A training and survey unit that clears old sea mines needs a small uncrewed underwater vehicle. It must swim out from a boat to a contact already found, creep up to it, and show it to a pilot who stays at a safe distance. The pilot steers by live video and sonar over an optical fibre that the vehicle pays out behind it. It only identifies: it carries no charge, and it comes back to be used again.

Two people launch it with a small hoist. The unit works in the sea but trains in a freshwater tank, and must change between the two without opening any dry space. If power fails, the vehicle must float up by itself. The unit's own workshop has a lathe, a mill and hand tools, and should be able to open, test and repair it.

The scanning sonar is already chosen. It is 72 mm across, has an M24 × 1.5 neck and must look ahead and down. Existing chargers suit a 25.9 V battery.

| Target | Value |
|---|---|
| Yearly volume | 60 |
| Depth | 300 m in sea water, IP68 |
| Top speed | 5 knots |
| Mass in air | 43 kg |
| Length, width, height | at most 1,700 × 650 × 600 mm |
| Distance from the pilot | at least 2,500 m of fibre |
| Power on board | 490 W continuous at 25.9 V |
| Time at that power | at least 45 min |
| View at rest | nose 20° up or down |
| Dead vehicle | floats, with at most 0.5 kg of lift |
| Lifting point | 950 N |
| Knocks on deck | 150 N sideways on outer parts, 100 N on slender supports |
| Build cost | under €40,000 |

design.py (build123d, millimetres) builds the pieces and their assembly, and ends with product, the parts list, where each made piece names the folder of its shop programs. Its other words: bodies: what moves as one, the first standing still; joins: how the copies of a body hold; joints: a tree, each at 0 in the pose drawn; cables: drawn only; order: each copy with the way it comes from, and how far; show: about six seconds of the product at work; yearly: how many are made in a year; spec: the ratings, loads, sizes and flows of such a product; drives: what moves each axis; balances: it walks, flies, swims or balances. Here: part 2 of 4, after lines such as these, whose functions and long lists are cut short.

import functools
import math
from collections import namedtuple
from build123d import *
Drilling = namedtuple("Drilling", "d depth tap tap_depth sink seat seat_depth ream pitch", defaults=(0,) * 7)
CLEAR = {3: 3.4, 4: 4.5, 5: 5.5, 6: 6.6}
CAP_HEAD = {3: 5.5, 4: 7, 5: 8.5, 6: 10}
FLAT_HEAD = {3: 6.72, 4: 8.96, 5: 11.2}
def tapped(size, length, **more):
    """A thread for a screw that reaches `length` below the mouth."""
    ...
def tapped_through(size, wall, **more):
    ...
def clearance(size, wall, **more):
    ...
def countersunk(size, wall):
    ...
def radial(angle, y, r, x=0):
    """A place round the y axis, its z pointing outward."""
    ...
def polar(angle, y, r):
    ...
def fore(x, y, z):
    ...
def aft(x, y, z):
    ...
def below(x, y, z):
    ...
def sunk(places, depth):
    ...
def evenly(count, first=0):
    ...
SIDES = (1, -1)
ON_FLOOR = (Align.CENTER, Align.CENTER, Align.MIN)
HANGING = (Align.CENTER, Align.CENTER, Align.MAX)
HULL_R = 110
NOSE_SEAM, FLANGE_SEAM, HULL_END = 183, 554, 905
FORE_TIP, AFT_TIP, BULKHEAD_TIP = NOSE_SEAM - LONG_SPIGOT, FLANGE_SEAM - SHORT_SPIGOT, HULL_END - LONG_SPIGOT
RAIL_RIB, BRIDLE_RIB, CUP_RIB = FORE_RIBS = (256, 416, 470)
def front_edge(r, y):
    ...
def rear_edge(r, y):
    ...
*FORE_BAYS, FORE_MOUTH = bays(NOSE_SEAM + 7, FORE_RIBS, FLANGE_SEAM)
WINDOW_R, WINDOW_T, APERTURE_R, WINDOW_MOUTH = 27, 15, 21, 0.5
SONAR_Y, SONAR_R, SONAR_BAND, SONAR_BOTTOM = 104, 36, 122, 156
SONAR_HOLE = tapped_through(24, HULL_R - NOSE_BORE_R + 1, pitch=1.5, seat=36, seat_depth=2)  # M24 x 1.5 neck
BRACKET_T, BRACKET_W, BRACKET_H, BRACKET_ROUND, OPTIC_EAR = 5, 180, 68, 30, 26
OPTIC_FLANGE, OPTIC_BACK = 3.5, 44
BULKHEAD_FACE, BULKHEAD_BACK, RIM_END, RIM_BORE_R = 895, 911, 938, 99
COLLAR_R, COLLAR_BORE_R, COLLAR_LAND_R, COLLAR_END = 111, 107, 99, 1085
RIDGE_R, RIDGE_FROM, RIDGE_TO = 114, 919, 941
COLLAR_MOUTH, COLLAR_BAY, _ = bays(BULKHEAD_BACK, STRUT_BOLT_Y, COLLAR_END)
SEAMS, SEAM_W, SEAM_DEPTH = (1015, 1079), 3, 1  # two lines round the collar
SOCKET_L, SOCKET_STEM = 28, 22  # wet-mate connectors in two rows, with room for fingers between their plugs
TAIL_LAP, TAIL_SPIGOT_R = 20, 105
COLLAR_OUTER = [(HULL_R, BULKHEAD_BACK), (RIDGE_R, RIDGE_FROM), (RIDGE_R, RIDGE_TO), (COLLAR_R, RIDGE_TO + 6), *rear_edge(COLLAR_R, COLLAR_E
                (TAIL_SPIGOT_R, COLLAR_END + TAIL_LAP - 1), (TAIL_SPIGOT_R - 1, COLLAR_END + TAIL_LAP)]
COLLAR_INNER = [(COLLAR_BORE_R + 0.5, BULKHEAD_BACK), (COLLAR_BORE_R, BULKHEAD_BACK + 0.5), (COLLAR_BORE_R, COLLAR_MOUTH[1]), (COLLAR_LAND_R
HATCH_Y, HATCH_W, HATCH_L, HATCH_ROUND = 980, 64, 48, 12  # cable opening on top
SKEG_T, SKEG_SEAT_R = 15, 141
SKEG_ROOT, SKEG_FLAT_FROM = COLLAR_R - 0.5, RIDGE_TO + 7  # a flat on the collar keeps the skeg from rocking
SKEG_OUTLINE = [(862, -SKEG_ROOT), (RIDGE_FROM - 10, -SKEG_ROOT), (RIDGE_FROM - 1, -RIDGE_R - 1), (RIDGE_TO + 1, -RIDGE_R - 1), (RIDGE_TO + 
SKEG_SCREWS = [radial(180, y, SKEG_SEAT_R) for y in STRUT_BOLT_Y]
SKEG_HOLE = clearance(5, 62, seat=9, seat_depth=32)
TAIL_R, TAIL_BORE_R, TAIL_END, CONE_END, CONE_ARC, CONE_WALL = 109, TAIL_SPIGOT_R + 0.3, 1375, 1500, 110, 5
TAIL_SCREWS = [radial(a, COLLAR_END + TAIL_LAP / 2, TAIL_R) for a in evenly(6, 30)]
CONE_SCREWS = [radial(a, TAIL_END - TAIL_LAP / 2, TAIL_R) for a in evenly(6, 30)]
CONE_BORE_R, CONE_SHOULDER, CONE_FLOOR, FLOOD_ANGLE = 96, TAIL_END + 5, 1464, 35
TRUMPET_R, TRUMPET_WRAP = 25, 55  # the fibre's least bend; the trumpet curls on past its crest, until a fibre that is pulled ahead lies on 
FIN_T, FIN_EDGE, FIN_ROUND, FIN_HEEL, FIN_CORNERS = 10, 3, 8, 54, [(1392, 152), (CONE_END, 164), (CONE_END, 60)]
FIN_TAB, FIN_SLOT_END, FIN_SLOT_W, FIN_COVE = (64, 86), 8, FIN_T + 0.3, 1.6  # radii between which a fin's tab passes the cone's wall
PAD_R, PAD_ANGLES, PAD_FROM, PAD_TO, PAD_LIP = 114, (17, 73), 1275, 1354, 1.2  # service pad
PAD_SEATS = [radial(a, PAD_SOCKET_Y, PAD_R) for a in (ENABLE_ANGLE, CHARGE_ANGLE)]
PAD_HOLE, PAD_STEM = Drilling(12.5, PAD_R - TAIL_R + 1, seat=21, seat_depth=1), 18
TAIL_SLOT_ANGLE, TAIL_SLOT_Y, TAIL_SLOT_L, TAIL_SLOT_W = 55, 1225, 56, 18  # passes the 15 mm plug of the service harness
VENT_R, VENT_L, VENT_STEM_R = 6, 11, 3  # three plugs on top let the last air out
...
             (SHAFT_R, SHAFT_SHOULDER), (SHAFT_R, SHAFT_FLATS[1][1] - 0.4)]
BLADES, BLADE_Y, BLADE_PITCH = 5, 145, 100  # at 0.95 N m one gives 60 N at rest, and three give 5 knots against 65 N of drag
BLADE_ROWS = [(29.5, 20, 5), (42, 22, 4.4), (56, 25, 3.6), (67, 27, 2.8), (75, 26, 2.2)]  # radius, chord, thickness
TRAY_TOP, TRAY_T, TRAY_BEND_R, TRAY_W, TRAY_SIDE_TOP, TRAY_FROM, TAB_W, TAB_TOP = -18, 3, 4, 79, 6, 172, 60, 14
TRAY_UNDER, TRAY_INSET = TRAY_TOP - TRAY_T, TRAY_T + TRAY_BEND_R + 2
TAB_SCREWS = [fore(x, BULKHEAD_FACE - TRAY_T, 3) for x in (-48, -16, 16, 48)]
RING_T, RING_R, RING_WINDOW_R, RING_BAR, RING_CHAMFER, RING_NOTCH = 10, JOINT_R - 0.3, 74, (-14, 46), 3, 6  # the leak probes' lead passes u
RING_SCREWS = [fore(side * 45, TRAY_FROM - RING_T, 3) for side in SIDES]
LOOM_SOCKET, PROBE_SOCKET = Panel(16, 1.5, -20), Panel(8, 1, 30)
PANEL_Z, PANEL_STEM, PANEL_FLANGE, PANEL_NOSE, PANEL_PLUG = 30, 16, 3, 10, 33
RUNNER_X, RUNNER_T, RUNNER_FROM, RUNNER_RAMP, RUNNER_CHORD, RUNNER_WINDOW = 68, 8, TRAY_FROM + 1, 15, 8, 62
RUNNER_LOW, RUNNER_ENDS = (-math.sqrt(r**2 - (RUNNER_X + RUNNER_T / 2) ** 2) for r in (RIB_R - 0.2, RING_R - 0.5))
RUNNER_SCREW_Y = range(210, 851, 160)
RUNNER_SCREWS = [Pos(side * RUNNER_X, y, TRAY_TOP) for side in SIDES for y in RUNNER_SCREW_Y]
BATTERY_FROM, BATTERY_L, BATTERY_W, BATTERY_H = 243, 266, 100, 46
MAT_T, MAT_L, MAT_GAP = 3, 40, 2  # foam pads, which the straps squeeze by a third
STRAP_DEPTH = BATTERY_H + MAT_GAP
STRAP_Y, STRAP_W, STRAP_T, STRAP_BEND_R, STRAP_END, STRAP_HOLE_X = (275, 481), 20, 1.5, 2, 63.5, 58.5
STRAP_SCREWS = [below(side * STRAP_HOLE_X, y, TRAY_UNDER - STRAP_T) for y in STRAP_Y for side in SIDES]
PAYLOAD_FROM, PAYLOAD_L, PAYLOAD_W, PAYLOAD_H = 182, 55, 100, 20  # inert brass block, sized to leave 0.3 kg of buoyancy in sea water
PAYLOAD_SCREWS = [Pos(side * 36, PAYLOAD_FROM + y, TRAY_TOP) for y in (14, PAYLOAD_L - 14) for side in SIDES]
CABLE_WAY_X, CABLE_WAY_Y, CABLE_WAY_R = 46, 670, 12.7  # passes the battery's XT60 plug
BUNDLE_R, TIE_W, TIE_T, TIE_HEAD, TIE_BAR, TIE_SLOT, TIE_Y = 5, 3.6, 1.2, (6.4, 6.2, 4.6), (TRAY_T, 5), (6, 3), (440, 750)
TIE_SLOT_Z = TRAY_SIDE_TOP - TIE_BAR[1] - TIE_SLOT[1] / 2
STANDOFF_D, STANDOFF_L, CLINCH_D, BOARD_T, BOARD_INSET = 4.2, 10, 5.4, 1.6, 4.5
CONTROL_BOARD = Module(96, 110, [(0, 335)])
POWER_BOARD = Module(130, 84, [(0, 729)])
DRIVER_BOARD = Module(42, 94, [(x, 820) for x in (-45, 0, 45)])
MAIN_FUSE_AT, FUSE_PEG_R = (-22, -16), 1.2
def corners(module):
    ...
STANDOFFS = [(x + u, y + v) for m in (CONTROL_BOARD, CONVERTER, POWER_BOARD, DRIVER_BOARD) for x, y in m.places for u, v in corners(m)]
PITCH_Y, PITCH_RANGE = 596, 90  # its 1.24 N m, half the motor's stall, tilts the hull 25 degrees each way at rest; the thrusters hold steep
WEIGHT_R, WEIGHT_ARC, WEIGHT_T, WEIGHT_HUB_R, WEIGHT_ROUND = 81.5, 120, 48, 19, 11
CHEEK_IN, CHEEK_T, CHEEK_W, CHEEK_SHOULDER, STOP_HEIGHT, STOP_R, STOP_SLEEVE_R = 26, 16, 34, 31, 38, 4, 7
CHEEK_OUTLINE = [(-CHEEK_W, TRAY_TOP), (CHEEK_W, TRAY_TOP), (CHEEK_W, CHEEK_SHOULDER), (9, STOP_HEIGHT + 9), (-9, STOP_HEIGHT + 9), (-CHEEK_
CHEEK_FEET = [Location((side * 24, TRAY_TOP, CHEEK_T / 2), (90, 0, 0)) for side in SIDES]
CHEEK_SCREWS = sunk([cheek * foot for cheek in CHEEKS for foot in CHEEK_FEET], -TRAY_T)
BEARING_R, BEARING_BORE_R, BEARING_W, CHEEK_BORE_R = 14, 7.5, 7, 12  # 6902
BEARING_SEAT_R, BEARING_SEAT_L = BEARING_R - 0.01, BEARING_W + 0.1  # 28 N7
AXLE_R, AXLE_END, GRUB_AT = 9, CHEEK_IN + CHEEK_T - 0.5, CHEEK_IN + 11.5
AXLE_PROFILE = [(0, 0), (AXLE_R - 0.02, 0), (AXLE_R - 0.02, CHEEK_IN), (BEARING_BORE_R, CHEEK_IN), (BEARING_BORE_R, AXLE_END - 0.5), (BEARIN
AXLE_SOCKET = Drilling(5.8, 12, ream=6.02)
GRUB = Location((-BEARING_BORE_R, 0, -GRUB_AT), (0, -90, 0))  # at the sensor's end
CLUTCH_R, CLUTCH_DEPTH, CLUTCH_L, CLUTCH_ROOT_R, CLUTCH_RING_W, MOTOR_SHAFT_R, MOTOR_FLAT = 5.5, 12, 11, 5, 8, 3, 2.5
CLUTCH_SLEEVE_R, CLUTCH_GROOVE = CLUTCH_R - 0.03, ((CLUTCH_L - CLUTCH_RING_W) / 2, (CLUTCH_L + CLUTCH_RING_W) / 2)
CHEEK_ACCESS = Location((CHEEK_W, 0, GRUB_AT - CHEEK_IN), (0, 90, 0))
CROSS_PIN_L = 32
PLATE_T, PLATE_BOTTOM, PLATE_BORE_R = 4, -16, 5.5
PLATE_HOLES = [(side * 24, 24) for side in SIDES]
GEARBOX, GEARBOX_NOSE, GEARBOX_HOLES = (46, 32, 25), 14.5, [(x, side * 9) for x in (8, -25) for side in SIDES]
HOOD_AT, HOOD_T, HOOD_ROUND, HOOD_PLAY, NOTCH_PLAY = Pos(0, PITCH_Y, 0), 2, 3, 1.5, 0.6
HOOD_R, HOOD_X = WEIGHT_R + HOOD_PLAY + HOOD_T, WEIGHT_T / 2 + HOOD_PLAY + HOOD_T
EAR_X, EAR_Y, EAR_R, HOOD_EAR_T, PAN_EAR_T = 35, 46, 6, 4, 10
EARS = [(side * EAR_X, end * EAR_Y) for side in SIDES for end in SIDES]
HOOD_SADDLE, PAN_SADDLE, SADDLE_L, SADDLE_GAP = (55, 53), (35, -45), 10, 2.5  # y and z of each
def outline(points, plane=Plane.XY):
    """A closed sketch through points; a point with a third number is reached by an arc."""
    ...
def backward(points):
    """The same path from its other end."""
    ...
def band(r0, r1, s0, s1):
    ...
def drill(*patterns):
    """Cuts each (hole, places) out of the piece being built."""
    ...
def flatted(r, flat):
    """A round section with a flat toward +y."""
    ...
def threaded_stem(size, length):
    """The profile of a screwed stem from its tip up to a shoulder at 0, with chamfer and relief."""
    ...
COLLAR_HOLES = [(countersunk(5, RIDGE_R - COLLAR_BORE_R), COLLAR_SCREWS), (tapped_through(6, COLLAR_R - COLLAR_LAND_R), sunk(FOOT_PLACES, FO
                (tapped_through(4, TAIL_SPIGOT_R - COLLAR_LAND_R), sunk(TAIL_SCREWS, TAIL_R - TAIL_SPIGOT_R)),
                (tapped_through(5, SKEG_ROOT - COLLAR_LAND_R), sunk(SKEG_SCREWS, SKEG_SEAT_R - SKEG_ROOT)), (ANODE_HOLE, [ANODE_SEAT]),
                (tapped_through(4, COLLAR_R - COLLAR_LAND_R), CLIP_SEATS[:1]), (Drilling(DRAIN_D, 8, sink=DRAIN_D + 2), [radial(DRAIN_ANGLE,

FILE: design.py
def make_thruster_collar():
    with BuildPart() as collar:
        revolve(outline(COLLAR_OUTER + backward(COLLAR_INNER)), Axis.Y)
        revolve(outline(band(COLLAR_LAND_R - 1, COLLAR_BORE_R, *COLLAR_BAY)), Axis.Y, mode=Mode.SUBTRACT)
        for y in SEAMS:
            line = [*rear_edge(COLLAR_R, y), (COLLAR_R - SEAM_DEPTH, y), (COLLAR_R - SEAM_DEPTH, y + SEAM_W), *front_edge(COLLAR_R, y + SEAM_W), (RIDGE_R, y + SEAM_W / 2)]
            revolve(outline(line), Axis.Y, mode=Mode.SUBTRACT)
        with BuildSketch():
            with Locations((0, HATCH_Y)):
                RectangleRounded(HATCH_W, HATCH_L, HATCH_ROUND)
        extrude(amount=RIDGE_R, mode=Mode.SUBTRACT)
        extrude(Plane.YZ * outline(band(SKEG_FLAT_FROM, COLLAR_END + 1, -RIDGE_R, -SKEG_ROOT)), SKEG_T, both=True, mode=Mode.SUBTRACT)
        drill(*COLLAR_HOLES)
    return collar.part


SKEG_HOLES = [(SKEG_HOLE, sunk(SKEG_SCREWS, -SKEG_HOLE.seat_depth)), (Drilling(6, 11), SKEG_TRIMS)]


def skeg_outline():
    with BuildSketch() as sketch:
        add(outline(SKEG_OUTLINE))
        fillet(sketch.vertices().sort_by(Axis.Y)[:2], 8)
    return sketch.sketch


def make_skeg():
    with BuildPart() as skeg:
        extrude(Plane.YZ * skeg_outline(), SKEG_T / 2, both=True)
        drill(*SKEG_HOLES)
    return skeg.part


TAIL_HOLES = [(countersunk(4, TAIL_R - TAIL_BORE_R), TAIL_SCREWS + CONE_SCREWS), (Drilling(2 * VENT_STEM_R + 0.1, 5), [*TAIL_VENTS, TAIL_DRAIN]),
              (Drilling(PAD_HOLE.d, TAIL_R - TAIL_BORE_R + 1), sunk(PAD_SEATS, PAD_R - TAIL_R)), (Drilling(5, TAIL_R - TAIL_BORE_R + 1), CLIP_SEATS[1:])]


def make_tail_tube():
    with BuildPart() as tube:
        revolve(outline(band(TAIL_BORE_R, TAIL_R, COLLAR_END, TAIL_END)), Axis.Y)
        with BuildSketch(Plane(radial(TAIL_SLOT_ANGLE, TAIL_SLOT_Y, TAIL_R))):
            SlotOverall(TAIL_SLOT_L, TAIL_SLOT_W, rotation=90)
        extrude(amount=8, both=True, mode=Mode.SUBTRACT)
        drill(*TAIL_HOLES)
    return tube.part


def make_service_pad():
    profile = [(TAIL_R, PAD_FROM), (TAIL_R + PAD_LIP, PAD_FROM), (PAD_R, PAD_FROM + 14), (PAD_R, PAD_TO - 4), (TAIL_R + PAD_LIP, PAD_TO), (TAIL_R, PAD_TO)]
    with BuildPart() as pad:
        revolve(Rot(0, PAD_ANGLES[0] - 90, 0) * outline(profile), Axis.Y, PAD_ANGLES[1] - PAD_ANGLES[0])
        drill((PAD_HOLE, PAD_SEATS))
    return pad.part


def frame_outline():
    with BuildSketch() as sketch:
        Circle(FRAME_R)
        with PolarLocations(0, len(FRAME_ARMS)):
            Rectangle(TAIL_R, FRAME_ARM_W, align=(Align.MIN, Align.CENTER))
        Circle(TAIL_BORE_R - 0.12, mode=Mode.INTERSECT)
        fillet([v for v in sketch.vertices() if math.hypot(v.X, v.Y) < FRAME_R + 1], FRAME_COVE)
    return sketch.sketch


def make_front_frame():
    with BuildPart() as frame:
        extrude(frame_outline(), FRAME_T)
        Hole(FRAME_LIP_R)
        with Locations((0, 0, FRAME_T)):
            Hole(PACK_SEAT_R, FRAME_RECESS)
    return frame.part


FRAME_INSERTS, FIBRE_SOCKET = [Rot(0, 0, a) * Pos(FUNNEL_PCR, 0, FRAME_T) for a in FRAME_ARMS], Pos(FIBRE_SOCKET_X, 0, FRAME_T)
FRAME_HOLES = [(Drilling(5, FRAME_T + 1), FRAME_INSERTS), (tapped_through(10, FRAME_T), [FIBRE_SOCKET])]


def make_rear_frame():
    with BuildPart() as frame:
        extrude(frame_outline(), FRAME_T)
        Hole(SLEEVE_R + 0.1)
        drill(*FRAME_HOLES)
    return frame.part


def cone_at(r, wall=0):
    """The point of the cone's profile at a radius, on its skin or a wall's depth under it."""
    return r, CONE_SHOULDER + math.sqrt((CONE_ARC - wall) ** 2 - (r - TAIL_R + CONE_ARC) ** 2)


def cone_radius(y, wall=0):
    return TAIL_R - CONE_ARC + math.sqrt((CONE_ARC - wall) ** 2 - (y - CONE_SHOULDER) ** 2)


CREST_R, THROAT_Y = GUIDE_BORE_R + TRUMPET_R, CONE_END - TRUMPET_R
CURL_R, CURL_Y = CREST_R + TRUMPET_R * math.sin(math.radians(TRUMPET_WRAP)), THROAT_Y + TRUMPET_R * math.cos(math.radians(TRUMPET_WRAP))
CONE_OUTER = [(TAIL_SPIGOT_R - 1, TAIL_END - TAIL_LAP), (TAIL_SPIGOT_R, TAIL_END - TAIL_LAP + 1), (TAIL_SPIGOT_R, TAIL_END), (TAIL_R, TAIL_END), (TAIL_R, CONE_SHOULDER),
              (*cone_at(CURL_R), -CONE_ARC), (CURL_R, CURL_Y), (CREST_R, CONE_END, -TRUMPET_R)]
CONE_INNER = [(CONE_BORE_R, TAIL_END - TAIL_LAP), cone_at(CONE_BORE_R, CONE_WALL), (cone_radius(CONE_FLOOR, CONE_WALL), CONE_FLOOR, CONE_WALL - CONE_ARC), (GUIDE_R + 0.1, CONE_FLOOR),
              (GUIDE_R + 0.1, GUIDE_TO), (GUIDE_BORE_R, GUIDE_TO), (GUIDE_BORE_R, THROAT_Y), (CREST_R, CONE_END, TRUMPET_R)]
CONE_FLOODS = (Drilling(14, CONE_WALL + 1), [radial(a, CONE_SHOULDER, TAIL_R - CONE_ARC) * Rot(-FLOOD_ANGLE, 0, 0) * Pos(0, 0, CONE_ARC) for a in evenly(6, 30)])
CONE_INSERTS = (Drilling(5, TAIL_SPIGOT_R - CONE_BORE_R + 1), sunk(CONE_SCREWS, TAIL_R - TAIL_SPIGOT_R))


def make_tail_cone():
    with BuildPart() as cone:
        revolve(outline(CONE_OUTER + backward(CONE_INNER)[1:]), Axis.Y)
        with BuildSketch(Plane.XZ.offset(-CONE_END)):
            with PolarLocations(sum(FIN_TAB) / 2, len(THRUSTER_ANGLES), 90):
                SlotOverall(FIN_TAB[1] - FIN_TAB[0] + 2 * FIN_SLOT_END, FIN_SLOT_W)
        extrude(amount=CONE_END - cone_at(CONE_BORE_R, CONE_WALL)[1], mode=Mode.SUBTRACT)
        drill(CONE_FLOODS, CONE_INSERTS)
    return cone.part


def fin_outline():
    """Drawn with x along the hull and y outward."""
    low, high = FIN_TAB
    root = [cone_at(FIN_HEEL), (*cone_at(low), CONE_ARC), cone_at(low, CONE_WALL), (*cone_at(high, CONE_WALL), CONE_ARC - CONE_WALL), cone_at(high), (TAIL_R, CONE_SHOULDER, CONE_ARC)]
    with BuildSketch() as sketch:
        add(outline([*FIN_CORNERS, *((y, r, *(-a for a in arc)) for r, y, *arc in root)]))
        fillet([v for v in sketch.vertices() if (round(v.X), round(v.Y)) in FIN_CORNERS], FIN_ROUND)
        fillet([v for v in sketch.vertices() if any(math.dist((v.Y, v.X), cone_at(r)) < 0.01 for r in FIN_TAB)], FIN_COVE)
    return sketch.sketch


def free_edges(edges):
    """Those of a fin's edges that stand clear of the cone."""
    return [e for e in edges if math.hypot(e.center().X - CONE_SHOULDER, e.center().Y) > CONE_ARC + 1]


def make_fin():
    with BuildPart() as fin:
        extrude(fin_outline(), FIN_T, dir=(0, 0, 1))
        fillet(free_edges(e for face in fin.faces().filter_by(Axis.Z) for e in face.edges()), FIN_EDGE)
    return fin.part


FUNNEL_HOLES = [(clearance(4, FUNNEL_T), FUNNEL_SCREWS), (FUNNEL_VENT, FUNNEL_VENTS)]


def make_fibre_funnel():
    with BuildPart() as funnel:
        revolve(outline(FUNNEL_OUTER + backward(FUNNEL_INNER)), Axis.Y)
        drill(*FUNNEL_HOLES)
    return funnel.part


def make_sleeve(bore_r, r, length):
    """A plain length of tube on z = 0."""
    with BuildPart() as sleeve:
        with BuildSketch():
            Circle(r)
            Circle(bore_r, mode=Mode.SUBTRACT)
        extrude(amount=length)
    return sleeve.part


def make_guide_tube():
    return make_sleeve(GUIDE_BORE_R, GUIDE_R, GUIDE_L)


# ---------------------------------------------------------------- fairing and deck fittings
@functools.cache
def fairing_body(wall):
    """The fairing's outside, or with a wall the room under it: a crown about the hull's axis on drafted sides."""
    half, lip, corner, heel = FAIRING_W - wall, LIP_R - wall, LIP_CORNER_R - wall, HEEL_R - wall
    centre, back = FAIRING_FROM + LIP_R, FAIRING_TO - wall
    turn = math.asin((half - corner) / (lip - corner))
    x, y, side = lip * math.sin(turn), centre - lip * math.cos(turn), centre - (lip - corner) * math.cos(turn)
    plan = [(-x, y, -corner), (x, y, -lip), (half, side, -corner), (half, back - heel), (half - heel, back, -heel), (heel - half, back), (-half, back - heel, -heel), (-half, side)]
    with BuildPart() as body:
        extrude(outline(plan, Plane.XY.offset(FAIRING_FOOT)), FAIRING_R - FAIRING_FOOT + 5, dir=(0, 0, 1), taper=FAIRING_DRAFT)
        revolve(outline(band(0, FAIRING_R - wall, 0, HULL_END)), Axis.Y, mode=Mode.INTERSECT)
        fillet([e for e in body.edges() if min(v.Z for v in e.vertices()) > FAIRING_FOOT + 1], FAIRING_EDGE - wall)
    return body.part


def flange_notch():
    with BuildSketch() as sketch:
        add(outline(FLANGE_NOTCH))
        fillet(sketch.vertices().group_by(Axis.Y)[-1], TRIM_R)
    return sketch.sketch


FAIRING_HOLES = [(countersunk(4, FAIRING_WALL), FAIRING_SCREWS), (Drilling(5, FAIRING_WALL + 1), FAIRING_VENTS)]
FAIRING_BORE_R, EYE_SLOT_W = CUP_R + 1, EYE_W + 3


def make_fairing():
    with BuildPart() as fairing:
        add(fairing_body(0))
        add(fairing_body(FAIRING_WALL), mode=Mode.SUBTRACT)
        revolve(outline(band(0, HULL_R + FAIRING_GAP, 0, HULL_END)), Axis.Y, mode=Mode.SUBTRACT)
        with BuildSketch(Plane.XZ):
            for side in SIDES:
                SlotArc(Edge.make_three_point_arc(*(polar(side * a, 0, HULL_R + LIP_GAP - TRIM_R)[::2] for a in (LIP_GAP_ANGLES[0], 30, LIP_GAP_ANGLES[1]))), 2 * TRIM_R)
                with Locations(polar(side * LIP_GAP_ANGLES[1], 0, HULL_R + LIP_GAP - TRIM_R)[::2]):
                    Rectangle(2 * TRIM_R, TRIM_R, align=(Align.CENTER, Align.MAX))
        extrude(amount=-LIP_GAP_END, mode=Mode.SUBTRACT)
        extrude(Plane.YZ * flange_notch(), HULL_R, both=True, mode=Mode.SUBTRACT)
        with BuildSketch(Plane.YZ):
            with Locations((LOOP_Y[0], FAIRING_FOOT)):
                SlotCenterToCenter(2 * (CABLE_NOTCH_Z - FAIRING_FOOT), 2 * TRIM_R, rotation=90)
        extrude(amount=HULL_R, mode=Mode.SUBTRACT)
        with BuildSketch(Plane.XY.offset(HULL_R - 5)):
            with Locations((0, CUP_RIB)):
                Circle(FAIRING_BORE_R)
            with Locations((0, FAIRING_TO)):
                SlotOverall(2 * (FAIRING_TO - EYE_SLOT_FROM), EYE_SLOT_W, rotation=90)
        extrude(amount=FAIRING_R, mode=Mode.SUBTRACT)
        drill(*FAIRING_HOLES)
    return fairing.part


def foam_outline():
    with BuildSketch() as sketch:
        Circle(FOAM_OUT_R)
        Circle(FOAM_IN_R, mode=Mode.SUBTRACT)
        Rectangle(2 * FOAM_W, FAIRING_R, align=(Align.CENTER, Align.MIN), mode=Mode.INTERSECT)
    return sketch.sketch


def make_buoyancy_block():  # closed-cell PVC foam of 250 kg/m3 for 300 m
    with BuildPart() as block:
        extrude(foam_outline(), FOAM_L)
    return block.part


def make_tail_float():  # closed-cell PVC foam of 250 kg/m3 for 300 m
    return make_sleeve(GUIDE_R + 0.1, FLOAT_R, FLOAT_L)


def pack_float_outline():
    with BuildSketch() as sketch:
        Circle(PACK_FLOAT_R)
        Circle(PACK_BORE_R, mode=Mode.SUBTRACT)
        with Locations((FIBRE_SOCKET_X - 4, 0)):
            Circle(FIBRE_WAY_R, mode=Mode.SUBTRACT)
    return sketch.sketch


def make_pack_float():  # closed-cell PVC foam of 250 kg/m3 for 300 m
    with BuildPart() as sleeve:
        extrude(pack_float_outline(), PACK_FLOAT_L)
    return sleeve.part


POST_PROFILE, POST_THREAD = [*threaded_stem(6, POST_STUD), (POST_R, 0), (POST_R, POST_L), (0, POST_L)], tapped(4, 8)


def make_fairing_post():
    with BuildPart() as post:
        revolve(outline(POST_PROFILE, Plane.XZ))
        with Locations((0, 0, POST_L)), GridLocations(0, POST_FLATS + POST_R, 1, 2):
            Box(2 * POST_R, POST_R, POST_FLAT_L, align=HANGING, mode=Mode.SUBTRACT)
        drill((POST_THREAD, [Pos(0, 0, POST_L)]))
    return post.part


def make_spacer():
    return make_sleeve(CLEAR[6] / 2, POST_R, SPACER_L)


def cup_profiles(length):
    return ([(POST_R, 0), (POST_R, CUP_FOOT), (CUP_R, CUP_FOOT), (CUP_R, length - 0.8), (CUP_R - 0.8, length)],
            [(CLEAR[6] / 2, 0), (CLEAR[6] / 2, CUP_FLOOR), (CUP_BORE_R, CUP_FLOOR), (CUP_BORE_R, length - 0.5), (CUP_BORE_R + 0.5, length)])


def cup_screw(length):
    return Location((CUP_R, 0, length - TRANSDUCER_LAP / 2 - 0.5), (0, 90, 0))


def cup_holes(length):
    return [(tapped_through(4, CUP_R - CUP_BORE_R), [cup_screw(length)])]


def make_cup(length):
    outer, inner = cup_profiles(length)
    with BuildPart() as cup:
        revolve(outline(outer + backward(inner), Plane.XZ))
        with Locations((0, CUP_R, length)):
            Box(CUP_SLOT_W, CUP_R, CUP_SLOT_DEPTH, align=HANGING, mode=Mode.SUBTRACT)
        drill(*cup_holes(length))
    return cup.part


def make_transponder_cup():
    return make_cup(TOP_CUP_L)


def make_altimeter_cup():
    return make_cup(KEEL_CUP_L)


EYE_RUN = EYE_SPAN / 2 - EYE_FOOT
EYE_PATH = [(-EYE_SPAN / 2 - EYE_TOE, EYE_T / 2), (-EYE_RUN, EYE_T / 2), (0, EYE_T / 2 + EYE_RUN * math.tan(math.radians(EYE_ANGLE))), (EYE_RUN, EYE_T / 2), (EYE_SPAN / 2 + EYE_TOE, EYE_T / 2)]

EYE_HOLES = [(clearance(6, EYE_T), [Pos(0, side * EYE_SPAN / 2, EYE_T) for side in SIDES])]


def strip(path, radius, thickness):
    """The section of a strip bent along its centre line."""
    with BuildSketch() as sketch:
        with BuildLine() as line:
            FilletPolyline(path, radius=radius)
        trace(line.wire(), thickness)
    return sketch.sketch


def make_lifting_eye():
    with BuildPart() as eye:
        extrude(Plane.YZ * strip(EYE_PATH, EYE_BEND_R, EYE_T), EYE_W / 2, both=True)
        drill(*EYE_HOLES)
    return eye.part


RAIL_DRILLING = [(RAIL_CLEAR, RAIL_HOLES), (PIN_HOLE, RAIL_PINS)]
RAIL_RECESSES = (RAIL_CLEAR._replace(seat=2 * POST_R + 0.4, seat_depth=RAIL_RECESS), [place * below(0, 0, -RAIL_H) for place in RAIL_HOLES])


def make_belly_rail():
    with BuildPart() as rail:
        with Locations((0, RAIL_FROM, -RAIL_TOP)):
            Box(RAIL_W, RAIL_TO - RAIL_FROM, RAIL_H, align=(Align.CENTER, Align.MIN, Align.MAX))
        drill(*RAIL_DRILLING, RAIL_RECESSES)
    return rail.part


PIN_PROFILE = [(0, -PIN_HOLE.depth), (PIN_R - 0.4, -PIN_HOLE.depth), (PIN_R, 1 - PIN_HOLE.depth), (PIN_R, PIN_L - 1), (PIN_R - 1, PIN_L), (0, PIN_L)]


def make_rail_pin():
    with BuildPart() as pin:
        revolve(outline(PIN_PROFILE, Plane.XZ))
    return pin.part


# ---------------------------------------------------------------- thrusters
POD_SCREW_HOLE = clearance(5, 46, seat=9, seat_depth=8)  # met by a hole from the saddle
OUTRIGGER_HOLES = [(POD_SCREW_HOLE, sunk(POD_SCREWS, -POD_SCREW_HOLE.seat_depth)), (clearance(5, 32), [Pos(0, y, THRUSTER_R - POD_R + 0.2) for y in POD_SCREW_Y]), (clearance(6, FOOT_TOP - COLLAR_R), FOOT_BOLTS)]


def outrigger_outline():
    ridge = FOOT_TOP / math.cos(math.radians(FOOT_ANGLE))
    eaves = ridge - FOOT_W * math.tan(math.radians(FOOT_ANGLE))
    with BuildSketch() as sketch:
        add(outline([(-FOOT_W, COLLAR_LAND_R), (FOOT_W, COLLAR_LAND_R), (FOOT_W, eaves), (0, ridge), (-FOOT_W, eaves)]))
        for half, low, high in ((STRUT_T / 2, COLLAR_R, SADDLE_BOTTOM), (SADDLE_W, SADDLE_BOTTOM, THRUSTER_R)):
            add(outline(band(-half, half, low, high)))
        Circle(COLLAR_R, mode=Mode.SUBTRACT)
        with Locations((0, THRUSTER_R)):
            Circle(POD_R, mode=Mode.SUBTRACT)
        fillet([v for v in sketch.vertices() if abs(v.X) > STRUT_T], STRUT_CORNER)
        fillet([v for v in sketch.vertices() if abs(abs(v.X) - STRUT_T / 2) < 0.01], STRUT_COVE)
    return sketch.sketch


def make_outrigger():
    with BuildPart() as strut:
        extrude(Plane.XZ.offset(-STRUT_FROM) * outrigger_outline(), STRUT_L, dir=(0, 1, 0))
        fillet([e for face in strut.faces().filter_by(Axis.Y) for e in face.edges()], STRUT_EDGE)
        drill(*OUTRIGGER_HOLES)
    return strut.part


POD_HOLES = [(tapped(3, 7), sunk(CAP_SCREWS, POD_FROM - CAP_BOSS)), (tapped(4, 8), sunk(GUARD_SCREWS, POD_R - POD_STEP_R)), (tapped(5, 8), [radial(180, y - POD_Y, POD_R) for y in POD_SCREW_Y]),
             (POD_CORE, POD_CORES), (OIL_HOLE, [OIL_PORT]), (TEST_HOLE, [TEST_PORT])]


def make_motor_pod():
    with BuildPart() as pod:
        revolve(outline(POD_OUTER + backward(POD_INNER)), Axis.Y)
        revolve(outline(band(0, CIRCLIP_R, *CIRCLIP_GROOVE)), Axis.Y, mode=Mode.SUBTRACT)
        drill(*POD_HOLES)
    return pod.part


CAP_HOLES = [(clearance(3, POD_FROM - CAP_BOSS), CAP_SCREWS), (tapped_through(10, POD_FROM), [fore(0, 0, 0)])]


def make_pod_cap():
    with BuildPart() as cap:
        revolve(outline(CAP_OUTER + backward(CAP_INNER)), Axis.Y)
        revolve(outline(band(CAP_GROOVE_R, POD_R, *CAP_GROOVE)), Axis.Y, mode=Mode.SUBTRACT)
        drill(*CAP_HOLES)
    return cap.part


FORE_STEM, AFT_STEM = ([(r, y + way * s) for r, s in [*threaded_stem(SHAFT_THREAD, SHAFT_STEM), (SHAFT_R - 0.4, 0)]] for y, way in ((SHAFT_FLATS[0][0], 1), (SHAFT_FLATS[1][1], -1)))
SHAFT_COLLAR = [(SHAFT_COLLAR_R, FIXED.end), (SHAFT_COLLAR_R, FLOATING.start)]


def make_rotor_shaft():
    with BuildPart() as shaft:
        revolve(outline(FORE_STEM + SHAFT_FORE + SHAFT_COLLAR + SHAFT_AFT + backward(AFT_STEM)), Axis.Y)
        for start, end in SHAFT_FLATS:
            extrude(Plane.YZ * outline(band(start, end, SHAFT_FLAT, SHAFT_COLLAR_R)), SHAFT_R, both=True, mode=Mode.SUBTRACT)
    return shaft.part


def make_rotor_spacer():
    return make_sleeve(*ROTOR_SPACER)


def make_rotor_baffle():
    """A hat over the shaft's nut, with a brim over magnets and winding; the stator's socket keeps it from turning."""
    outer, inner = ([(0, BAFFLE_TOP + t), (BAFFLE_HAT_R - t, BAFFLE_TOP + t), (BAFFLE_HAT_R - t, BAFFLE_FROM + t), (BAFFLE_R - t, BAFFLE_FROM + t), (BAFFLE_R - t, STATOR_FROM)] for t in (0, BAFFLE_T))
    with BuildPart() as baffle:
        revolve(outline(outer + backward(inner)), Axis.Y)
        with BuildSketch(MOTOR_SOCKET):
            SlotOverall(*(size + 0.6 for size in MOTOR_PLUG))
        extrude(amount=MOTOR_SOCKET_Y - STATOR_FROM, mode=Mode.SUBTRACT)
    return baffle.part


GUARD_HOLES = [(countersunk(4, POD_R - POD_STEP_R), GUARD_SCREWS)]
ARM_BACK = [(POD_R, POD_END), (GUARD_BORE_R - 6, GUARD_PARTING)]


def guard_moulding():
    """A ring, hollow from behind, on four arms; every wall drafts away from the arms' rear edges."""
    nose_y = GUARD_FROM + (GUARD_R - GUARD_BORE_R) / 2
    front, rear, hub = (GUARD_SLOPE * length for length in (GUARD_PARTING - nose_y, GUARD_TO - GUARD_PARTING, POD_END - POD_STEP))
    middle, nose_r = (GUARD_R + GUARD_BORE_R) / 2, (GUARD_R - GUARD_BORE_R) / 2 - front
    mouth_r = (GUARD_R - GUARD_BORE_R) / 2 - GUARD_WALL + rear
    root_r = mouth_r - GUARD_SLOPE * (GUARD_TO - nose_y)
    with BuildPart() as arms:
        for angle in (0, 90):
            half = [(ARM_T / 2 - GUARD_SLOPE * (GUARD_PARTING - POD_STEP), POD_STEP), (ARM_T / 2, GUARD_PARTING)]
            extrude(Rot(0, angle, 0) * outline([*half, *((-x, y) for x, y in half[::-1])]), GUARD_R, both=True)
        revolve(outline([(POD_R - 2, POD_STEP + 1), (GUARD_BORE_R + 2, nose_y - 2), (GUARD_BORE_R + 2, GUARD_PARTING), *ARM_BACK[::-1], (POD_R - 2, POD_END)]), Axis.Y, mode=Mode.INTERSECT)
    with BuildPart() as guard:
        revolve(outline([(GUARD_BORE_R, GUARD_PARTING), (middle - nose_r, nose_y), (middle, nose_y - nose_r, -nose_r), (middle + nose_r, nose_y, -nose_r), (GUARD_R, GUARD_PARTING),
                         (GUARD_R - rear, GUARD_TO), (middle + mouth_r, GUARD_TO), (middle + root_r, nose_y), (middle, nose_y - root_r, root_r), (middle - root_r, nose_y, root_r),
                         (middle - mouth_r, GUARD_TO), (GUARD_BORE_R + rear, GUARD_TO)]), Axis.Y)
        revolve(outline([(POD_STEP_R + 0.1 + hub, POD_STEP), (POD_R - hub, POD_STEP), (POD_R, POD_END), (POD_STEP_R + 0.1, POD_END)]), Axis.Y)
        add(arms.part)
    return guard.part


def make_guard():
    with BuildPart() as guard:
        add(guard_moulding())
        drill(*GUARD_HOLES)
    return guard.part


@functools.cache
def make_left_propeller():
    with BuildPart() as blade:
        for r, chord, thickness in BLADE_ROWS:
            with BuildSketch(Plane.XY.offset(r)):
                with Locations((0, BLADE_Y)):
                    Ellipse(chord / 2, thickness / 2, rotation=-math.degrees(math.atan(BLADE_PITCH / (2 * math.pi * r))))
        loft()
    with BuildPart() as propeller:
        revolve(outline([(0, HUB_FROM), (HUB_R, HUB_FROM), (HUB_R, HUB_END - HUB_ROUND), (HUB_R - HUB_ROUND, HUB_END, -HUB_ROUND), (0, HUB_END)]), Axis.Y)
        add([Rot(0, a, 0) * blade.part for a in evenly(BLADES, 54)])
        for room in (band(HUB_BOSS_R, HUB_R - HUB_WALL - 0.1, HUB_FROM, HUB_SEAT - 2 * HUB_WALL), band(0, HUB_BOSS_R, HUB_FROM, SHAFT_SHOULDER + WASHER_T), band(0, HUB_BOSS_R, HUB_SEAT, HUB_END)):
            revolve(outline(room), Axis.Y, mode=Mode.SUBTRACT)
        extrude(Plane.XZ * flatted(SHAFT_R + 0.15, SHAFT_FLAT + 0.15), HUB_END, dir=(0, 1, 0), mode=Mode.SUBTRACT)
    return propeller.part


def make_right_propeller():
    with BuildPart() as propeller:
        mirror(make_left_propeller(), Plane.YZ)
    return propeller.part


# ---------------------------------------------------------------- tray
CLINCH_NUTS = [place * below(0, 0, -TRAY_T) for place in sunk(STRAP_SCREWS, STRAP_T) + sunk(RING_SCREWS, RING_T)]
TRAY_HOLES = [(Drilling(CLINCH_D, TRAY_T + 1), CLINCH_NUTS), (clearance(5, TRAY_T), TAB_SCREWS), (Drilling(STANDOFF_D, TRAY_T + 1), [Pos(x, y, TRAY_TOP) for x, y in STANDOFFS])]
TRAY_DRILLING = (clearance(4, TRAY_T), RUNNER_SCREWS)  # close to the bends, so drilled after them


def tray_cutouts():
    with BuildSketch() as sketch:
        with Locations((0, PITCH_Y)):
            RectangleRounded(2 * CHEEK_IN, 2 * WEIGHT_R, 2)
        with Locations([(side * CABLE_WAY_X, CABLE_WAY_Y) for side in SIDES]):
            Circle(CABLE_WAY_R)
        with Locations([(x, PITCH_Y + y) for x, y in EARS]):
            Circle(CLEAR[4] / 2)
        for size, screws in ((6, PAYLOAD_SCREWS), (5, CHEEK_SCREWS)):
            with Locations([(screw.position.X, screw.position.Y) for screw in screws]):
                Circle(CLEAR[size] / 2)
    return sketch.sketch


def make_tray():
    mid, half, radius = TRAY_TOP - TRAY_T / 2, TRAY_T / 2, TRAY_BEND_R + TRAY_T / 2
    with BuildPart() as tray:
        channel = strip([(half - TRAY_W, TRAY_SIDE_TOP), (half - TRAY_W, mid), (TRAY_W - half, mid), (TRAY_W - half, TRAY_SIDE_TOP)], radius, TRAY_T)
        extrude(Plane.XZ.offset(-TRAY_FROM - TRAY_INSET) * channel, BULKHEAD_FACE - TRAY_FROM - 2 * TRAY_INSET, dir=(0, 1, 0))
        tabs = strip([(TRAY_FROM + half, TAB_TOP), (TRAY_FROM + half, mid), (BULKHEAD_FACE - half, mid), (BULKHEAD_FACE - half, TAB_TOP)], radius, TRAY_T)
        extrude(Plane.YZ * tabs, TAB_W, both=True)
        extrude(Plane.XY.offset(TRAY_TOP) * tray_cutouts(), TRAY_T, dir=(0, 0, -1), mode=Mode.SUBTRACT)
        with BuildSketch(Plane.YZ):
            with Locations([(y, TIE_SLOT_Z) for y in TIE_Y]):
                RectangleRounded(*TIE_SLOT, 0.5)
        extrude(amount=TRAY_W, both=True, mode=Mode.SUBTRACT)
        drill(*TRAY_HOLES, TRAY_DRILLING)
    return tray.part


def flange_tie(side, y):
    """The place of a bundle inside the tray's side, its x toward the bar."""
    return Location((side * (TRAY_W - TRAY_T - BUNDLE_R), y, TRAY_SIDE_TOP - TIE_BAR[1] / 2), (0, 0, 90 - 90 * side))


def tray_ring_outline():
    with BuildSketch() as windows:
        Circle(RING_WINDOW_R)
        add(outline(band(-RING_R, RING_R, *RING_BAR)), mode=Mode.SUBTRACT)
        fillet(windows.vertices(), 8)
    with BuildSketch() as sketch:
        Circle(RING_R)
        add(windows.sketch, mode=Mode.SUBTRACT)
        with Locations((0, -RING_R - RING_NOTCH)):
            Circle(2 * RING_NOTCH, mode=Mode.SUBTRACT)
    return sketch.sketch


RING_HOLES = [(clearance(4, RING_T), [Pos(screw.position.X, screw.position.Z, RING_T) for screw in RING_SCREWS]),
              *((tapped_through(socket.size, RING_T, pitch=socket.pitch), [Pos(socket.x, PANEL_Z, RING_T)]) for socket in (LOOM_SOCKET, PROBE_SOCKET))]


def make_tray_ring():
    with BuildPart() as ring:
        extrude(tray_ring_outline(), RING_T)
        revolve(outline([(RING_R - RING_CHAMFER, RING_T), (RING_R + 1, RING_T), (RING_R + 1, RING_T - RING_CHAMFER - 1)], Plane.XZ), mode=Mode.SUBTRACT)
        drill(*RING_HOLES)
    return ring.part


RUNNER_HOLES = [(tapped(4, 9), [Pos(0, y, TRAY_UNDER) for y in RUNNER_SCREW_Y])]


def runner_outline():
    """Drawn with x along the hull; its ends are set back for the narrower bores of the joints."""
    front, rear = FORE_BAYS[0][0], BULKHEAD_TIP - 2
    with BuildSketch() as sketch:
        add(outline([(RUNNER_FROM, TRAY_UNDER), (RUNNER_FROM, RUNNER_ENDS), (front, RUNNER_ENDS), (front + RUNNER_RAMP, RUNNER_LOW), (rear - RUNNER_RAMP, RUNNER_LOW), (rear, RUNNER_ENDS),
                     (BULKHEAD_FACE, RUNNER_ENDS), (BULKHEAD_FACE, TRAY_UNDER)]))
        fillet(sketch.vertices().filter_by(lambda v: v.Y > RUNNER_LOW + 1 and RUNNER_FROM < v.X < BULKHEAD_FACE), 10)
        with Locations([(y + RUNNER_SCREW_Y.step / 2, (TRAY_UNDER + RUNNER_LOW) / 2) for y in RUNNER_SCREW_Y[:-1]]), GridLocations(RUNNER_WINDOW + 2 * RUNNER_CHORD, 0, 2, 1):
            SlotOverall(RUNNER_WINDOW, TRAY_UNDER - RUNNER_LOW - 2 * RUNNER_CHORD, mode=Mode.SUBTRACT)
    return sketch.sketch


def make_runner():
    with BuildPart() as runner:
        extrude(Plane.YZ * runner_outline(), RUNNER_T / 2, both=True)
        drill(*RUNNER_HOLES)
    return runner.part


STRAP_LEG = (BATTERY_W + STRAP_T) / 2 + 0.2
STRAP_PATH = [(-STRAP_END, -STRAP_T / 2), (-STRAP_LEG, -STRAP_T / 2), (-STRAP_LEG, -STRAP_DEPTH - STRAP_T / 2), (STRAP_LEG, -STRAP_DEPTH - STRAP_T / 2), (STRAP_LEG, -STRAP_T / 2), (STRAP_END, -STRAP_T / 2)]


def make_battery_strap():
    with BuildPart() as strap:
        extrude(Plane.XZ * strip(STRAP_PATH, STRAP_BEND_R + STRAP_T / 2, STRAP_T), STRAP_W / 2, both=True)
        drill((clearance(4, STRAP_T), [Pos(side * STRAP_HOLE_X, 0, 0) for side in SIDES]))
    return strap.part


def make_battery_mat():
    with BuildPart() as mat:
        with BuildSketch():
            RectangleRounded(BATTERY_W - 8, MAT_L, 5)
        extrude(amount=MAT_T)
    return mat.part


PAYLOAD_HOLES = [(tapped(6, 13), sunk(PAYLOAD_SCREWS, TRAY_T))]
TRIM_HOLES = [(countersunk(5, TRIM_SIZE[2]), [Pos(0, 0, TRIM_SIZE[2])])]


def make_payload_block():
    with BuildPart() as block:
        with Locations((0, PAYLOAD_FROM, TRAY_UNDER)):
            Box(PAYLOAD_W, PAYLOAD_L, PAYLOAD_H, align=(Align.CENTER, Align.MIN, Align.MAX))
        drill(*PAYLOAD_HOLES)
    return block.part


def make_trim_weight():
    with BuildPart() as weight:
        Box(*TRIM_SIZE, align=ON_FLOOR)
        with BuildSketch(Plane.XZ):  # the hollow sits on the hull, the lands beside it on the skeg
            with Locations((0, TRIM_HOLLOW - HULL_R)):
                Circle(HULL_R)
        extrude(amount=TRIM_SIZE[1], both=True, mode=Mode.SUBTRACT)
        drill(*TRIM_HOLES)
    return weight.part


def make_board(module):
    with BuildPart() as board:
        with BuildSketch():
            Rectangle(module.width, module.length)
            with Locations(corners(module)):
                Circle(1.6, mode=Mode.SUBTRACT)
        extrude(amount=BOARD_T)
    return board.part


def make_control_board():
    return make_board(CONTROL_BOARD)


def make_power_board():
    with BuildPart() as board:
        add(make_board(POWER_BOARD))
        with Locations(MAIN_FUSE_AT):
            Hole(FUSE_PEG_R)
    return board.part


def make_driver_board():
    return make_board(DRIVER_BOARD)


# ---------------------------------------------------------------- pitch weight
def pitch_weight_outline():
    x, y = WEIGHT_R * math.sin(math.radians(WEIGHT_ARC / 2)), -WEIGHT_R * math.cos(math.radians(WEIGHT_ARC / 2))
    with BuildSketch() as sketch:
        add(outline([(0, 0), (-x, y), (x, y, -WEIGHT_R)]))
        fillet(sketch.vertices().group_by(Axis.Y)[0], 3)
        Circle(WEIGHT_HUB_R)
        fillet([v for v in sketch.vertices() if v.Y < -1 and abs(v.X) < WEIGHT_HUB_R], WEIGHT_ROUND)
    return sketch.sketch


WEIGHT_HOLES = [(Drilling(4.8, CROSS_PIN_L + 2, ream=5), [aft(0, WEIGHT_HUB_R, 0)])]


def make_pitch_weight():
    with BuildPart() as weight:
        extrude(pitch_weight_outline(), WEIGHT_T / 2, both=True)
        Hole(AXLE_R)
        drill(*WEIGHT_HOLES)
    return weight.part


AXLE_HOLES = [(Drilling(4.8, 2 * AXLE_R + 2, ream=5), [aft(0, AXLE_R, 0)]), (tapped_through(4, BEARING_BORE_R - 2.2), [GRUB])]
CLUTCH_BORE = [(CLUTCH_R + 0.3, AXLE_END), (CLUTCH_R, AXLE_END - 1), (CLUTCH_R, AXLE_END - CLUTCH_DEPTH)]


def make_pitch_axle():
    with BuildPart() as axle:
        revolve(outline(AXLE_PROFILE, Plane.XZ))
        mirror(about=Plane.XY)
        revolve(outline([(0, AXLE_END), *CLUTCH_BORE, (0, AXLE_END - CLUTCH_DEPTH)], Plane.XZ), mode=Mode.SUBTRACT)
        drill((AXLE_SOCKET, [below(0, 0, -AXLE_END)]), *AXLE_HOLES)
    return axle.part


def clutch_bore():
    return flatted(MOTOR_SHAFT_R + 0.03, MOTOR_FLAT + 0.03)


def make_clutch_sleeve():
    with BuildPart() as sleeve:
        Cylinder(CLUTCH_SLEEVE_R, CLUTCH_L, align=ON_FLOOR)
        revolve(outline(band(CLUTCH_ROOT_R, CLUTCH_R, *CLUTCH_GROOVE), Plane.XZ), mode=Mode.SUBTRACT)
        extrude(clutch_bore(), CLUTCH_L, mode=Mode.SUBTRACT)
    return sleeve.part


def cheek_outline():
    with BuildSketch() as sketch:
        add(outline(CHEEK_OUTLINE))
        fillet(sketch.vertices().filter_by(lambda v: v.Y > 0), 5)
    return sketch.sketch


CHEEK_HOLES = [(tapped(5, 9), CHEEK_FEET), (tapped(4, 8), [Pos(x, y, CHEEK_T) for x, y in PLATE_HOLES]), (clearance(4, CHEEK_T), [Pos(0, STOP_HEIGHT, CHEEK_T)]),
               (clearance(4, CHEEK_W - CHEEK_BORE_R + 1), [CHEEK_ACCESS])]


def make_pitch_cheek():
    with BuildPart() as cheek:
        extrude(cheek_outline(), CHEEK_T, dir=(0, 0, 1))
        Hole(CHEEK_BORE_R)
        Cylinder(BEARING_SEAT_R, BEARING_SEAT_L, align=ON_FLOOR, mode=Mode.SUBTRACT)
        drill(*CHEEK_HOLES)
    return cheek.part


def drive_plate_outline():
    with BuildSketch() as sketch:
        add(outline(band(-CHEEK_W, CHEEK_W, PLATE_BOTTOM, CHEEK_SHOULDER)))
        fillet(sketch.vertices(), 3)
        Circle(PLATE_BORE_R, mode=Mode.SUBTRACT)
        with Locations(PLATE_HOLES):
            Circle(CLEAR[4] / 2, mode=Mode.SUBTRACT)
    return sketch.sketch


GEARBOX_SCREWS = [below(x, y, 0) for x, y in GEARBOX_HOLES]
PLATE_SINKS = [(countersunk(3, PLATE_T), GEARBOX_SCREWS)]


def make_drive_plate():
    with BuildPart() as plate:
        extrude(drive_plate_outline(), PLATE_T, dir=(0, 0, 1))
        drill(*PLATE_SINKS)
    return plate.part


STOP_THREAD = tapped(4, 9)


def make_stop_bar():
    with BuildPart() as bar:
        Cylinder(STOP_R, 2 * CHEEK_IN)
        drill((STOP_THREAD, [Pos(0, 0, CHEEK_IN), below(0, 0, -CHEEK_IN)]))
    return bar.part


def make_stop_sleeve():
    return make_sleeve(STOP_R, STOP_SLEEVE_R, WEIGHT_T)


def saddles(side, spot):
    """The places of a bundle on the two saddles of one wall, their x toward the wall."""
    y, z = spot
    return [Location((side * (HOOD_X + SADDLE_GAP + TIE_BAR[0] + BUNDLE_R), end * y, z), (0, 0, 90 + 90 * side)) for end in (-1, 1)]


def make_drum_half(face, keep, ear_t, hole_d, bundles):
    """The part of a drum round the weight that lies above or below a face of the tray, with ears and saddles."""
    with BuildPart() as half:
        Cylinder(HOOD_R, 2 * HOOD_X, rotation=(0, 90, 0))
        fillet(half.edges().filter_by(GeomType.CIRCLE), HOOD_ROUND)
        split(bisect_by=Plane.XY.offset(face), keep=keep)
        with BuildSketch(Plane.XY.offset(face)):
            with GridLocations(0, 2 * EAR_Y, 1, 2):
                SlotCenterToCenter(2 * EAR_X, 2 * EAR_R)
            with Locations(EARS):
                Circle(hole_d / 2, mode=Mode.SUBTRACT)
        extrude(amount=ear_t)
        Cylinder(HOOD_R - HOOD_T, 2 * (HOOD_X - HOOD_T), rotation=(0, 90, 0), mode=Mode.SUBTRACT)
        with Locations(bundles), Locations((BUNDLE_R + TIE_BAR[0] + SADDLE_GAP, 0, 0)):
            Box(TIE_BAR[0] + SADDLE_GAP, SADDLE_L, TIE_BAR[1], align=(Align.MAX, Align.CENTER, Align.CENTER))
            Box(SADDLE_GAP, TIE_SLOT[0], TIE_BAR[1], align=(Align.MAX, Align.CENTER, Align.CENTER), mode=Mode.SUBTRACT)
    return half.part


def make_weight_hood():
    with BuildPart() as hood:
        add(make_drum_half(TRAY_TOP, Keep.TOP, HOOD_EAR_T, CLEAR[4], [place for side in SIDES for place in saddles(side, HOOD_SADDLE)]))
        with BuildSketch(Plane.YZ):
            offset(cheek_outline(), NOTCH_PLAY)
        extrude(amount=HOOD_X, both=True, mode=Mode.SUBTRACT)
    return hood.part


def make_weight_pan():
    return make_drum_half(TRAY_UNDER, Keep.BOTTOM, -PAN_EAR_T, 5, saddles(-1, PAN_SADDLE))


# ---------------------------------------------------------------- bought pieces
def turned(profile, plane=Plane.XZ, axis=Axis.Z):
    with BuildPart() as piece:
        revolve(outline(profile, plane), axis)
    return piece.part


@functools.cache
def make_screw(size, length, head):
    """A socket screw: "cap" (ISO 4762), "flat" (ISO 10642), "button" (ISO 7380) or "set" (ISO 4026)."""
    r = size / 2
    top = {"cap": size, "button": 0.55 * size}.get(head, 0)
    crown = {"cap": [(r, 0), (CAP_HEAD[size] / 2, 0), (CAP_HEAD[size] / 2, 0.9 * size), (CAP_HEAD[size] / 2 - 0.1 * size, size)],
             "flat": [(r, r - FLAT_HEAD.get(size, 0) / 2), (FLAT_HEAD.get(size, 0) / 2, 0)], "set": [(r, 0)],
             "button": [(r, 0), (1.75 * r, 0), (1.75 * r, 0.08 * size), (0.7 * r, top, -size)]}[head]
    with BuildPart() as screw:
        revolve(outline([(0, -length), (0.8 * r, -length), (r, 0.2 * r - length), *crown, (0, top)], Plane.XZ))
        with BuildSketch(Plane.XY.offset(top)):
            RegularPolygon({"cap": 0.8, "flat": 0.62, "button": 0.58, "set": 0.5}[head] * r, 6, major_radius=False)
        extrude(amount=-0.45 * size, mode=Mode.SUBTRACT)
    return screw.part


def make_nut(size, flats, height):
    with BuildPart() as nut:
        with BuildSketch():
            RegularPolygon(flats / 2, 6, major_radius=False)
            Circle(size / 2, mode=Mode.SUBTRACT)
        extrude(amount=height)
        revolve(outline([(0, 0), (flats / 2, 0), (flats * 0.58, flats / 16), (flats * 0.58, height - flats / 16), (flats / 2, height), (0, height)], Plane.XZ), mode=Mode.INTERSECT)
    return nut.part


def make_lock_nut():
    """ISO 7040 M6."""
    with BuildPart() as nut:
        add(make_nut(6, 10, 5.2))
        revolve(outline([(3, 5.2), (4.7, 5.2), (4.7, 6.4), (4, 7), (3, 7)], Plane.XZ))
    return nut.part


def make_clinch_nut():
    return turned([(2, -0.9), (CLINCH_D / 2, -0.9), (CLINCH_D / 2, 0), (3.95, 0), (3.95, 2), (2, 2)])


def make_grommet():
    """Four barbed fingers under a rim."""
    r = CABLE_WAY_R - 0.05
    with BuildPart() as bush:
        revolve(outline([(r - 0.9, -3), (r - 0.3, -3), (r + 0.4, 0), (r, 0), (r, TRAY_T), (r + 1.2, TRAY_T), (r + 1.2, TRAY_T + 1.5), (r - 0.9, TRAY_T + 1.5)], Plane.XZ))
        with Locations((0, 0, TRAY_T)), PolarLocations(r, 4):
            Box(4, 2.5, TRAY_T + 3, align=HANGING, mode=Mode.SUBTRACT)
    return bush.part


def make_dowel(length, d=5):
    r, chamfer = d / 2, d / 10
    return turned([(0, 0), (r - chamfer, 0), (r, chamfer), (r, length - chamfer), (r - chamfer, length), (0, length)])


def make_insert(size, length):
    return turned(band(size / 2, size / 2 + 0.5, -length, 0))


def make_o_ring(bore, cord):
    with BuildPart() as ring:
        Torus((bore + cord) / 2, cord / 2)
    return ring.part


def make_stator():
    with BuildPart() as stator:
        revolve(outline(band(STATOR_BORE_R, POD_BORE_R - 0.04, STATOR_FROM, STATOR_END)), Axis.Y)
        revolve(outline(band(STATOR_BORE_R + 1, WINDING_R, STATOR_FROM - WINDING_L, STATOR_END + WINDING_L)), Axis.Y)
        with BuildSketch(MOTOR_SOCKET):
            SlotOverall(*MOTOR_PLUG)
        extrude(amount=MOTOR_SOCKET_Y + WINDING_L - STATOR_FROM)
        with BuildSketch(MOTOR_SOCKET):
            SlotOverall(*MOTOR_PINS)
        extrude(amount=-MOTOR_PINS_L - 0.5, mode=Mode.SUBTRACT)
    return stator.part


def make_motor_plug():
    with BuildPart() as body:
        with BuildSketch():
            SlotOverall(*(size + 0.04 for size in MOTOR_PINS))
        extrude(amount=-MOTOR_PINS_L)
        tip = body.faces().sort_by(Axis.Z)[0]
        chamfer(tip.edges(), 0.4, 1, reference=tip)
        with BuildSketch():
            SlotOverall(*MOTOR_PLUG)
        extrude(amount=MOTOR_PLUG_L)
    return body.part


def make_magnet_ring():
    with BuildPart() as rotor:
        revolve(outline(band(0, MAGNET_R, STATOR_FROM, STATOR_END)), Axis.Y)
        extrude(Plane.XZ * flatted(SHAFT_R + 0.02, SHAFT_FLAT + 0.02), STATOR_END, dir=(0, 1, 0), mode=Mode.SUBTRACT)
    return rotor.part


def make_circlip():
    """It thins toward its two lugs."""
    with BuildPart() as ring:
        with BuildSketch():
            Circle(CIRCLIP_R)
            with Locations((0, -0.6)):
                Circle(CIRCLIP_R - 2.2, mode=Mode.SUBTRACT)
            with PolarLocations(CIRCLIP_R - 2.5, 2, -115, 50, endpoint=True):
                Circle(2.2)
                Circle(1, mode=Mode.SUBTRACT)
            Rectangle(5.3, 2 * CIRCLIP_R, align=(Align.CENTER, Align.MAX), mode=Mode.SUBTRACT)
        extrude(amount=CIRCLIP_T)
    return ring.part


def make_wave_washer():
    """Three waves, at their working height."""
    wave, turns = (WAVE_HIGH - WAVE_T) / 2, [math.radians(a) for a in evenly(36)]
    edges = [Edge.make_spline([(r * math.cos(a), r * math.sin(a), wave + wave * math.cos(3 * a)) for a in turns], periodic=True) for r in (WAVE_BORE_R, WAVE_R)]
    with BuildPart() as washer:
        extrude(Face.make_surface_from_curves(*edges), WAVE_T, dir=(0, 0, 1))
    return washer.part

def make_shaft_seal(r):
    """Its lip faces the sea, which also presses its case onto the shoulder."""
    lip, case = SHAFT_LAND_R, r + 0.045
    return turned([(lip + 0.3, 0), (case - 0.4, 0), (case, 1), (case, SEAL_L), (r - 2, SEAL_L), (r - 2, 3), (lip + 1.5, 3), (lip + 1.2, SEAL_L - 1), (lip, SEAL_L - 1), (lip, SEAL_L - 3)])


def make_inner_ring(race):
    return make_sleeve(RACE_BORE_R, race.inner_r, race.end - race.start)


def make_outer_ring(race):
    return make_sleeve(race.inner_r + 0.4, race.r, race.end - race.start)


def make_tolerance_ring():
    with BuildPart() as ring:
        revolve(outline(band(CLUTCH_ROOT_R, CLUTCH_R, *CLUTCH_GROOVE), Plane.XZ), revolution_arc=345)
    return ring.part


def make_cable_entry():
    with BuildPart() as entry:
        with BuildSketch():
            Circle(ENTRY_W / 2)
            Rectangle(ENTRY_W, ENTRY_L, align=(Align.CENTER, Align.MIN))
        extrude(amount=ENTRY_T)
        fillet(entry.faces().sort_by(Axis.Z)[-1].edges(), 2)
        Cylinder(5, ENTRY_STEM, align=HANGING)
    return entry.part


def make_cable_boot():
    return turned([(0, 0), (6.5, 0), (6.5, BOOT_L - 6), (5, BOOT_L - FERRULE_L), (5, BOOT_L), (0, BOOT_L)])


def make_ferrule():
    return turned(band(5, 6, BOOT_L - FERRULE_L, BOOT_L))


def make_optic(front):
    """A camera or lamp: barrel in the nose's aperture, flange behind the bracket; `front` is the profile of its face."""
    with BuildPart() as optic:
        revolve(outline([*front, (APERTURE_R - 0.2, -BRACKET_T - 5), (APERTURE_R - 0.2, 0), (19, 0), (19, OPTIC_BACK), (0, OPTIC_BACK)], Plane.XZ))
        with BuildSketch():
            Circle(APERTURE_R + 2)
            SlotCenterToCenter(2 * OPTIC_EAR, 9, rotation=90)
            with GridLocations(0, 2 * OPTIC_EAR, 1, 2):
                Circle(CLEAR[3] / 2, mode=Mode.SUBTRACT)
        extrude(amount=OPTIC_FLANGE)
    return optic.part


def make_camera():
    return make_optic([(0, -BRACKET_T - 4), (12, -BRACKET_T - 1, -25), (15, -BRACKET_T - 1), (18, -BRACKET_T - 5)])


def make_lamp():
    with BuildPart() as lamp:
        add(make_optic([(0, -BRACKET_T - 3), (16, -BRACKET_T - 3), (18, -BRACKET_T - 5)]))
        with Locations((0, 0, -BRACKET_T - 3)), GridLocations(0, 20, 1, 2):  # the heads of the two screws that hold the emitter
            Cylinder(2.2, 1.4, align=HANGING)
    return lamp.part


def make_lamp_emitter():
    with BuildPart() as emitter:
        Box(9, 9, 1, align=ON_FLOOR)
        Cylinder(3.5, 1.8, align=ON_FLOOR)
    return emitter.part


SONAR_FOOT = HULL_R - SONAR_HOLE.seat_depth


def make_sonar_base():
    return turned([(0, -12), (12, -12), (12, 0), (17.5, 0), (17.5, 2.3), (SONAR_R, 2.3), (SONAR_R, SONAR_BAND - SONAR_FOOT), (0, SONAR_BAND - SONAR_FOOT)])


def make_sonar_head():
    low, high = SONAR_BAND - SONAR_FOOT, SONAR_BOTTOM - SONAR_FOOT
    return turned([(0, low), (SONAR_R - 0.4, low), (SONAR_R - 0.4, high - 4), (SONAR_R - 4.4, high, -4), (0, high)])


def make_transducer(length):
    with BuildPart() as unit:
        revolve(outline([(0, -TRANSDUCER_LAP), (CUP_BORE_R - 0.1, -TRANSDUCER_LAP), (CUP_BORE_R - 0.1, 0), (TRANSDUCER_R, 0), (TRANSDUCER_R, length - 4), (TRANSDUCER_R - 4, length, -4), (0, length)], Plane.XZ))
        with Locations((0, 12, 0)):
            Cylinder(5, CUP_CABLE + 5, align=HANGING)
    return unit.part


def make_depth_sensor():
    return turned([(0, -SOCKET_STEM), (3, -SOCKET_STEM), (3, 0), (6, 0), (6, 8), (1.5, 8), (1.5, 2), (0, 2)])


def make_vent_plug():
    return turned([(1.5, -4), (VENT_STEM_R, -4), (VENT_STEM_R, 0), (VENT_R, 0), (VENT_R, VENT_L - 4), (VENT_R - 2, VENT_L), (1.5, VENT_L)])


def make_panel_socket(socket):
    r = socket.size / 2
    return turned([(0, -PANEL_STEM), (r, -PANEL_STEM), (r, 0), (r + 2, 0), (r + 2, PANEL_FLANGE), (r, PANEL_FLANGE), (r, PANEL_NOSE), (0, PANEL_NOSE)])


def make_panel_plug(socket):
    r = socket.size / 2
    return turned([(0, PANEL_NOSE), (r, PANEL_NOSE), (r, PANEL_FLANGE + 0.5), (r + 2, PANEL_FLANGE + 0.5), (r + 2, PANEL_NOSE + 6), (r, PANEL_NOSE + 6), (r - 1.5, PANEL_PLUG), (0, PANEL_PLUG)])
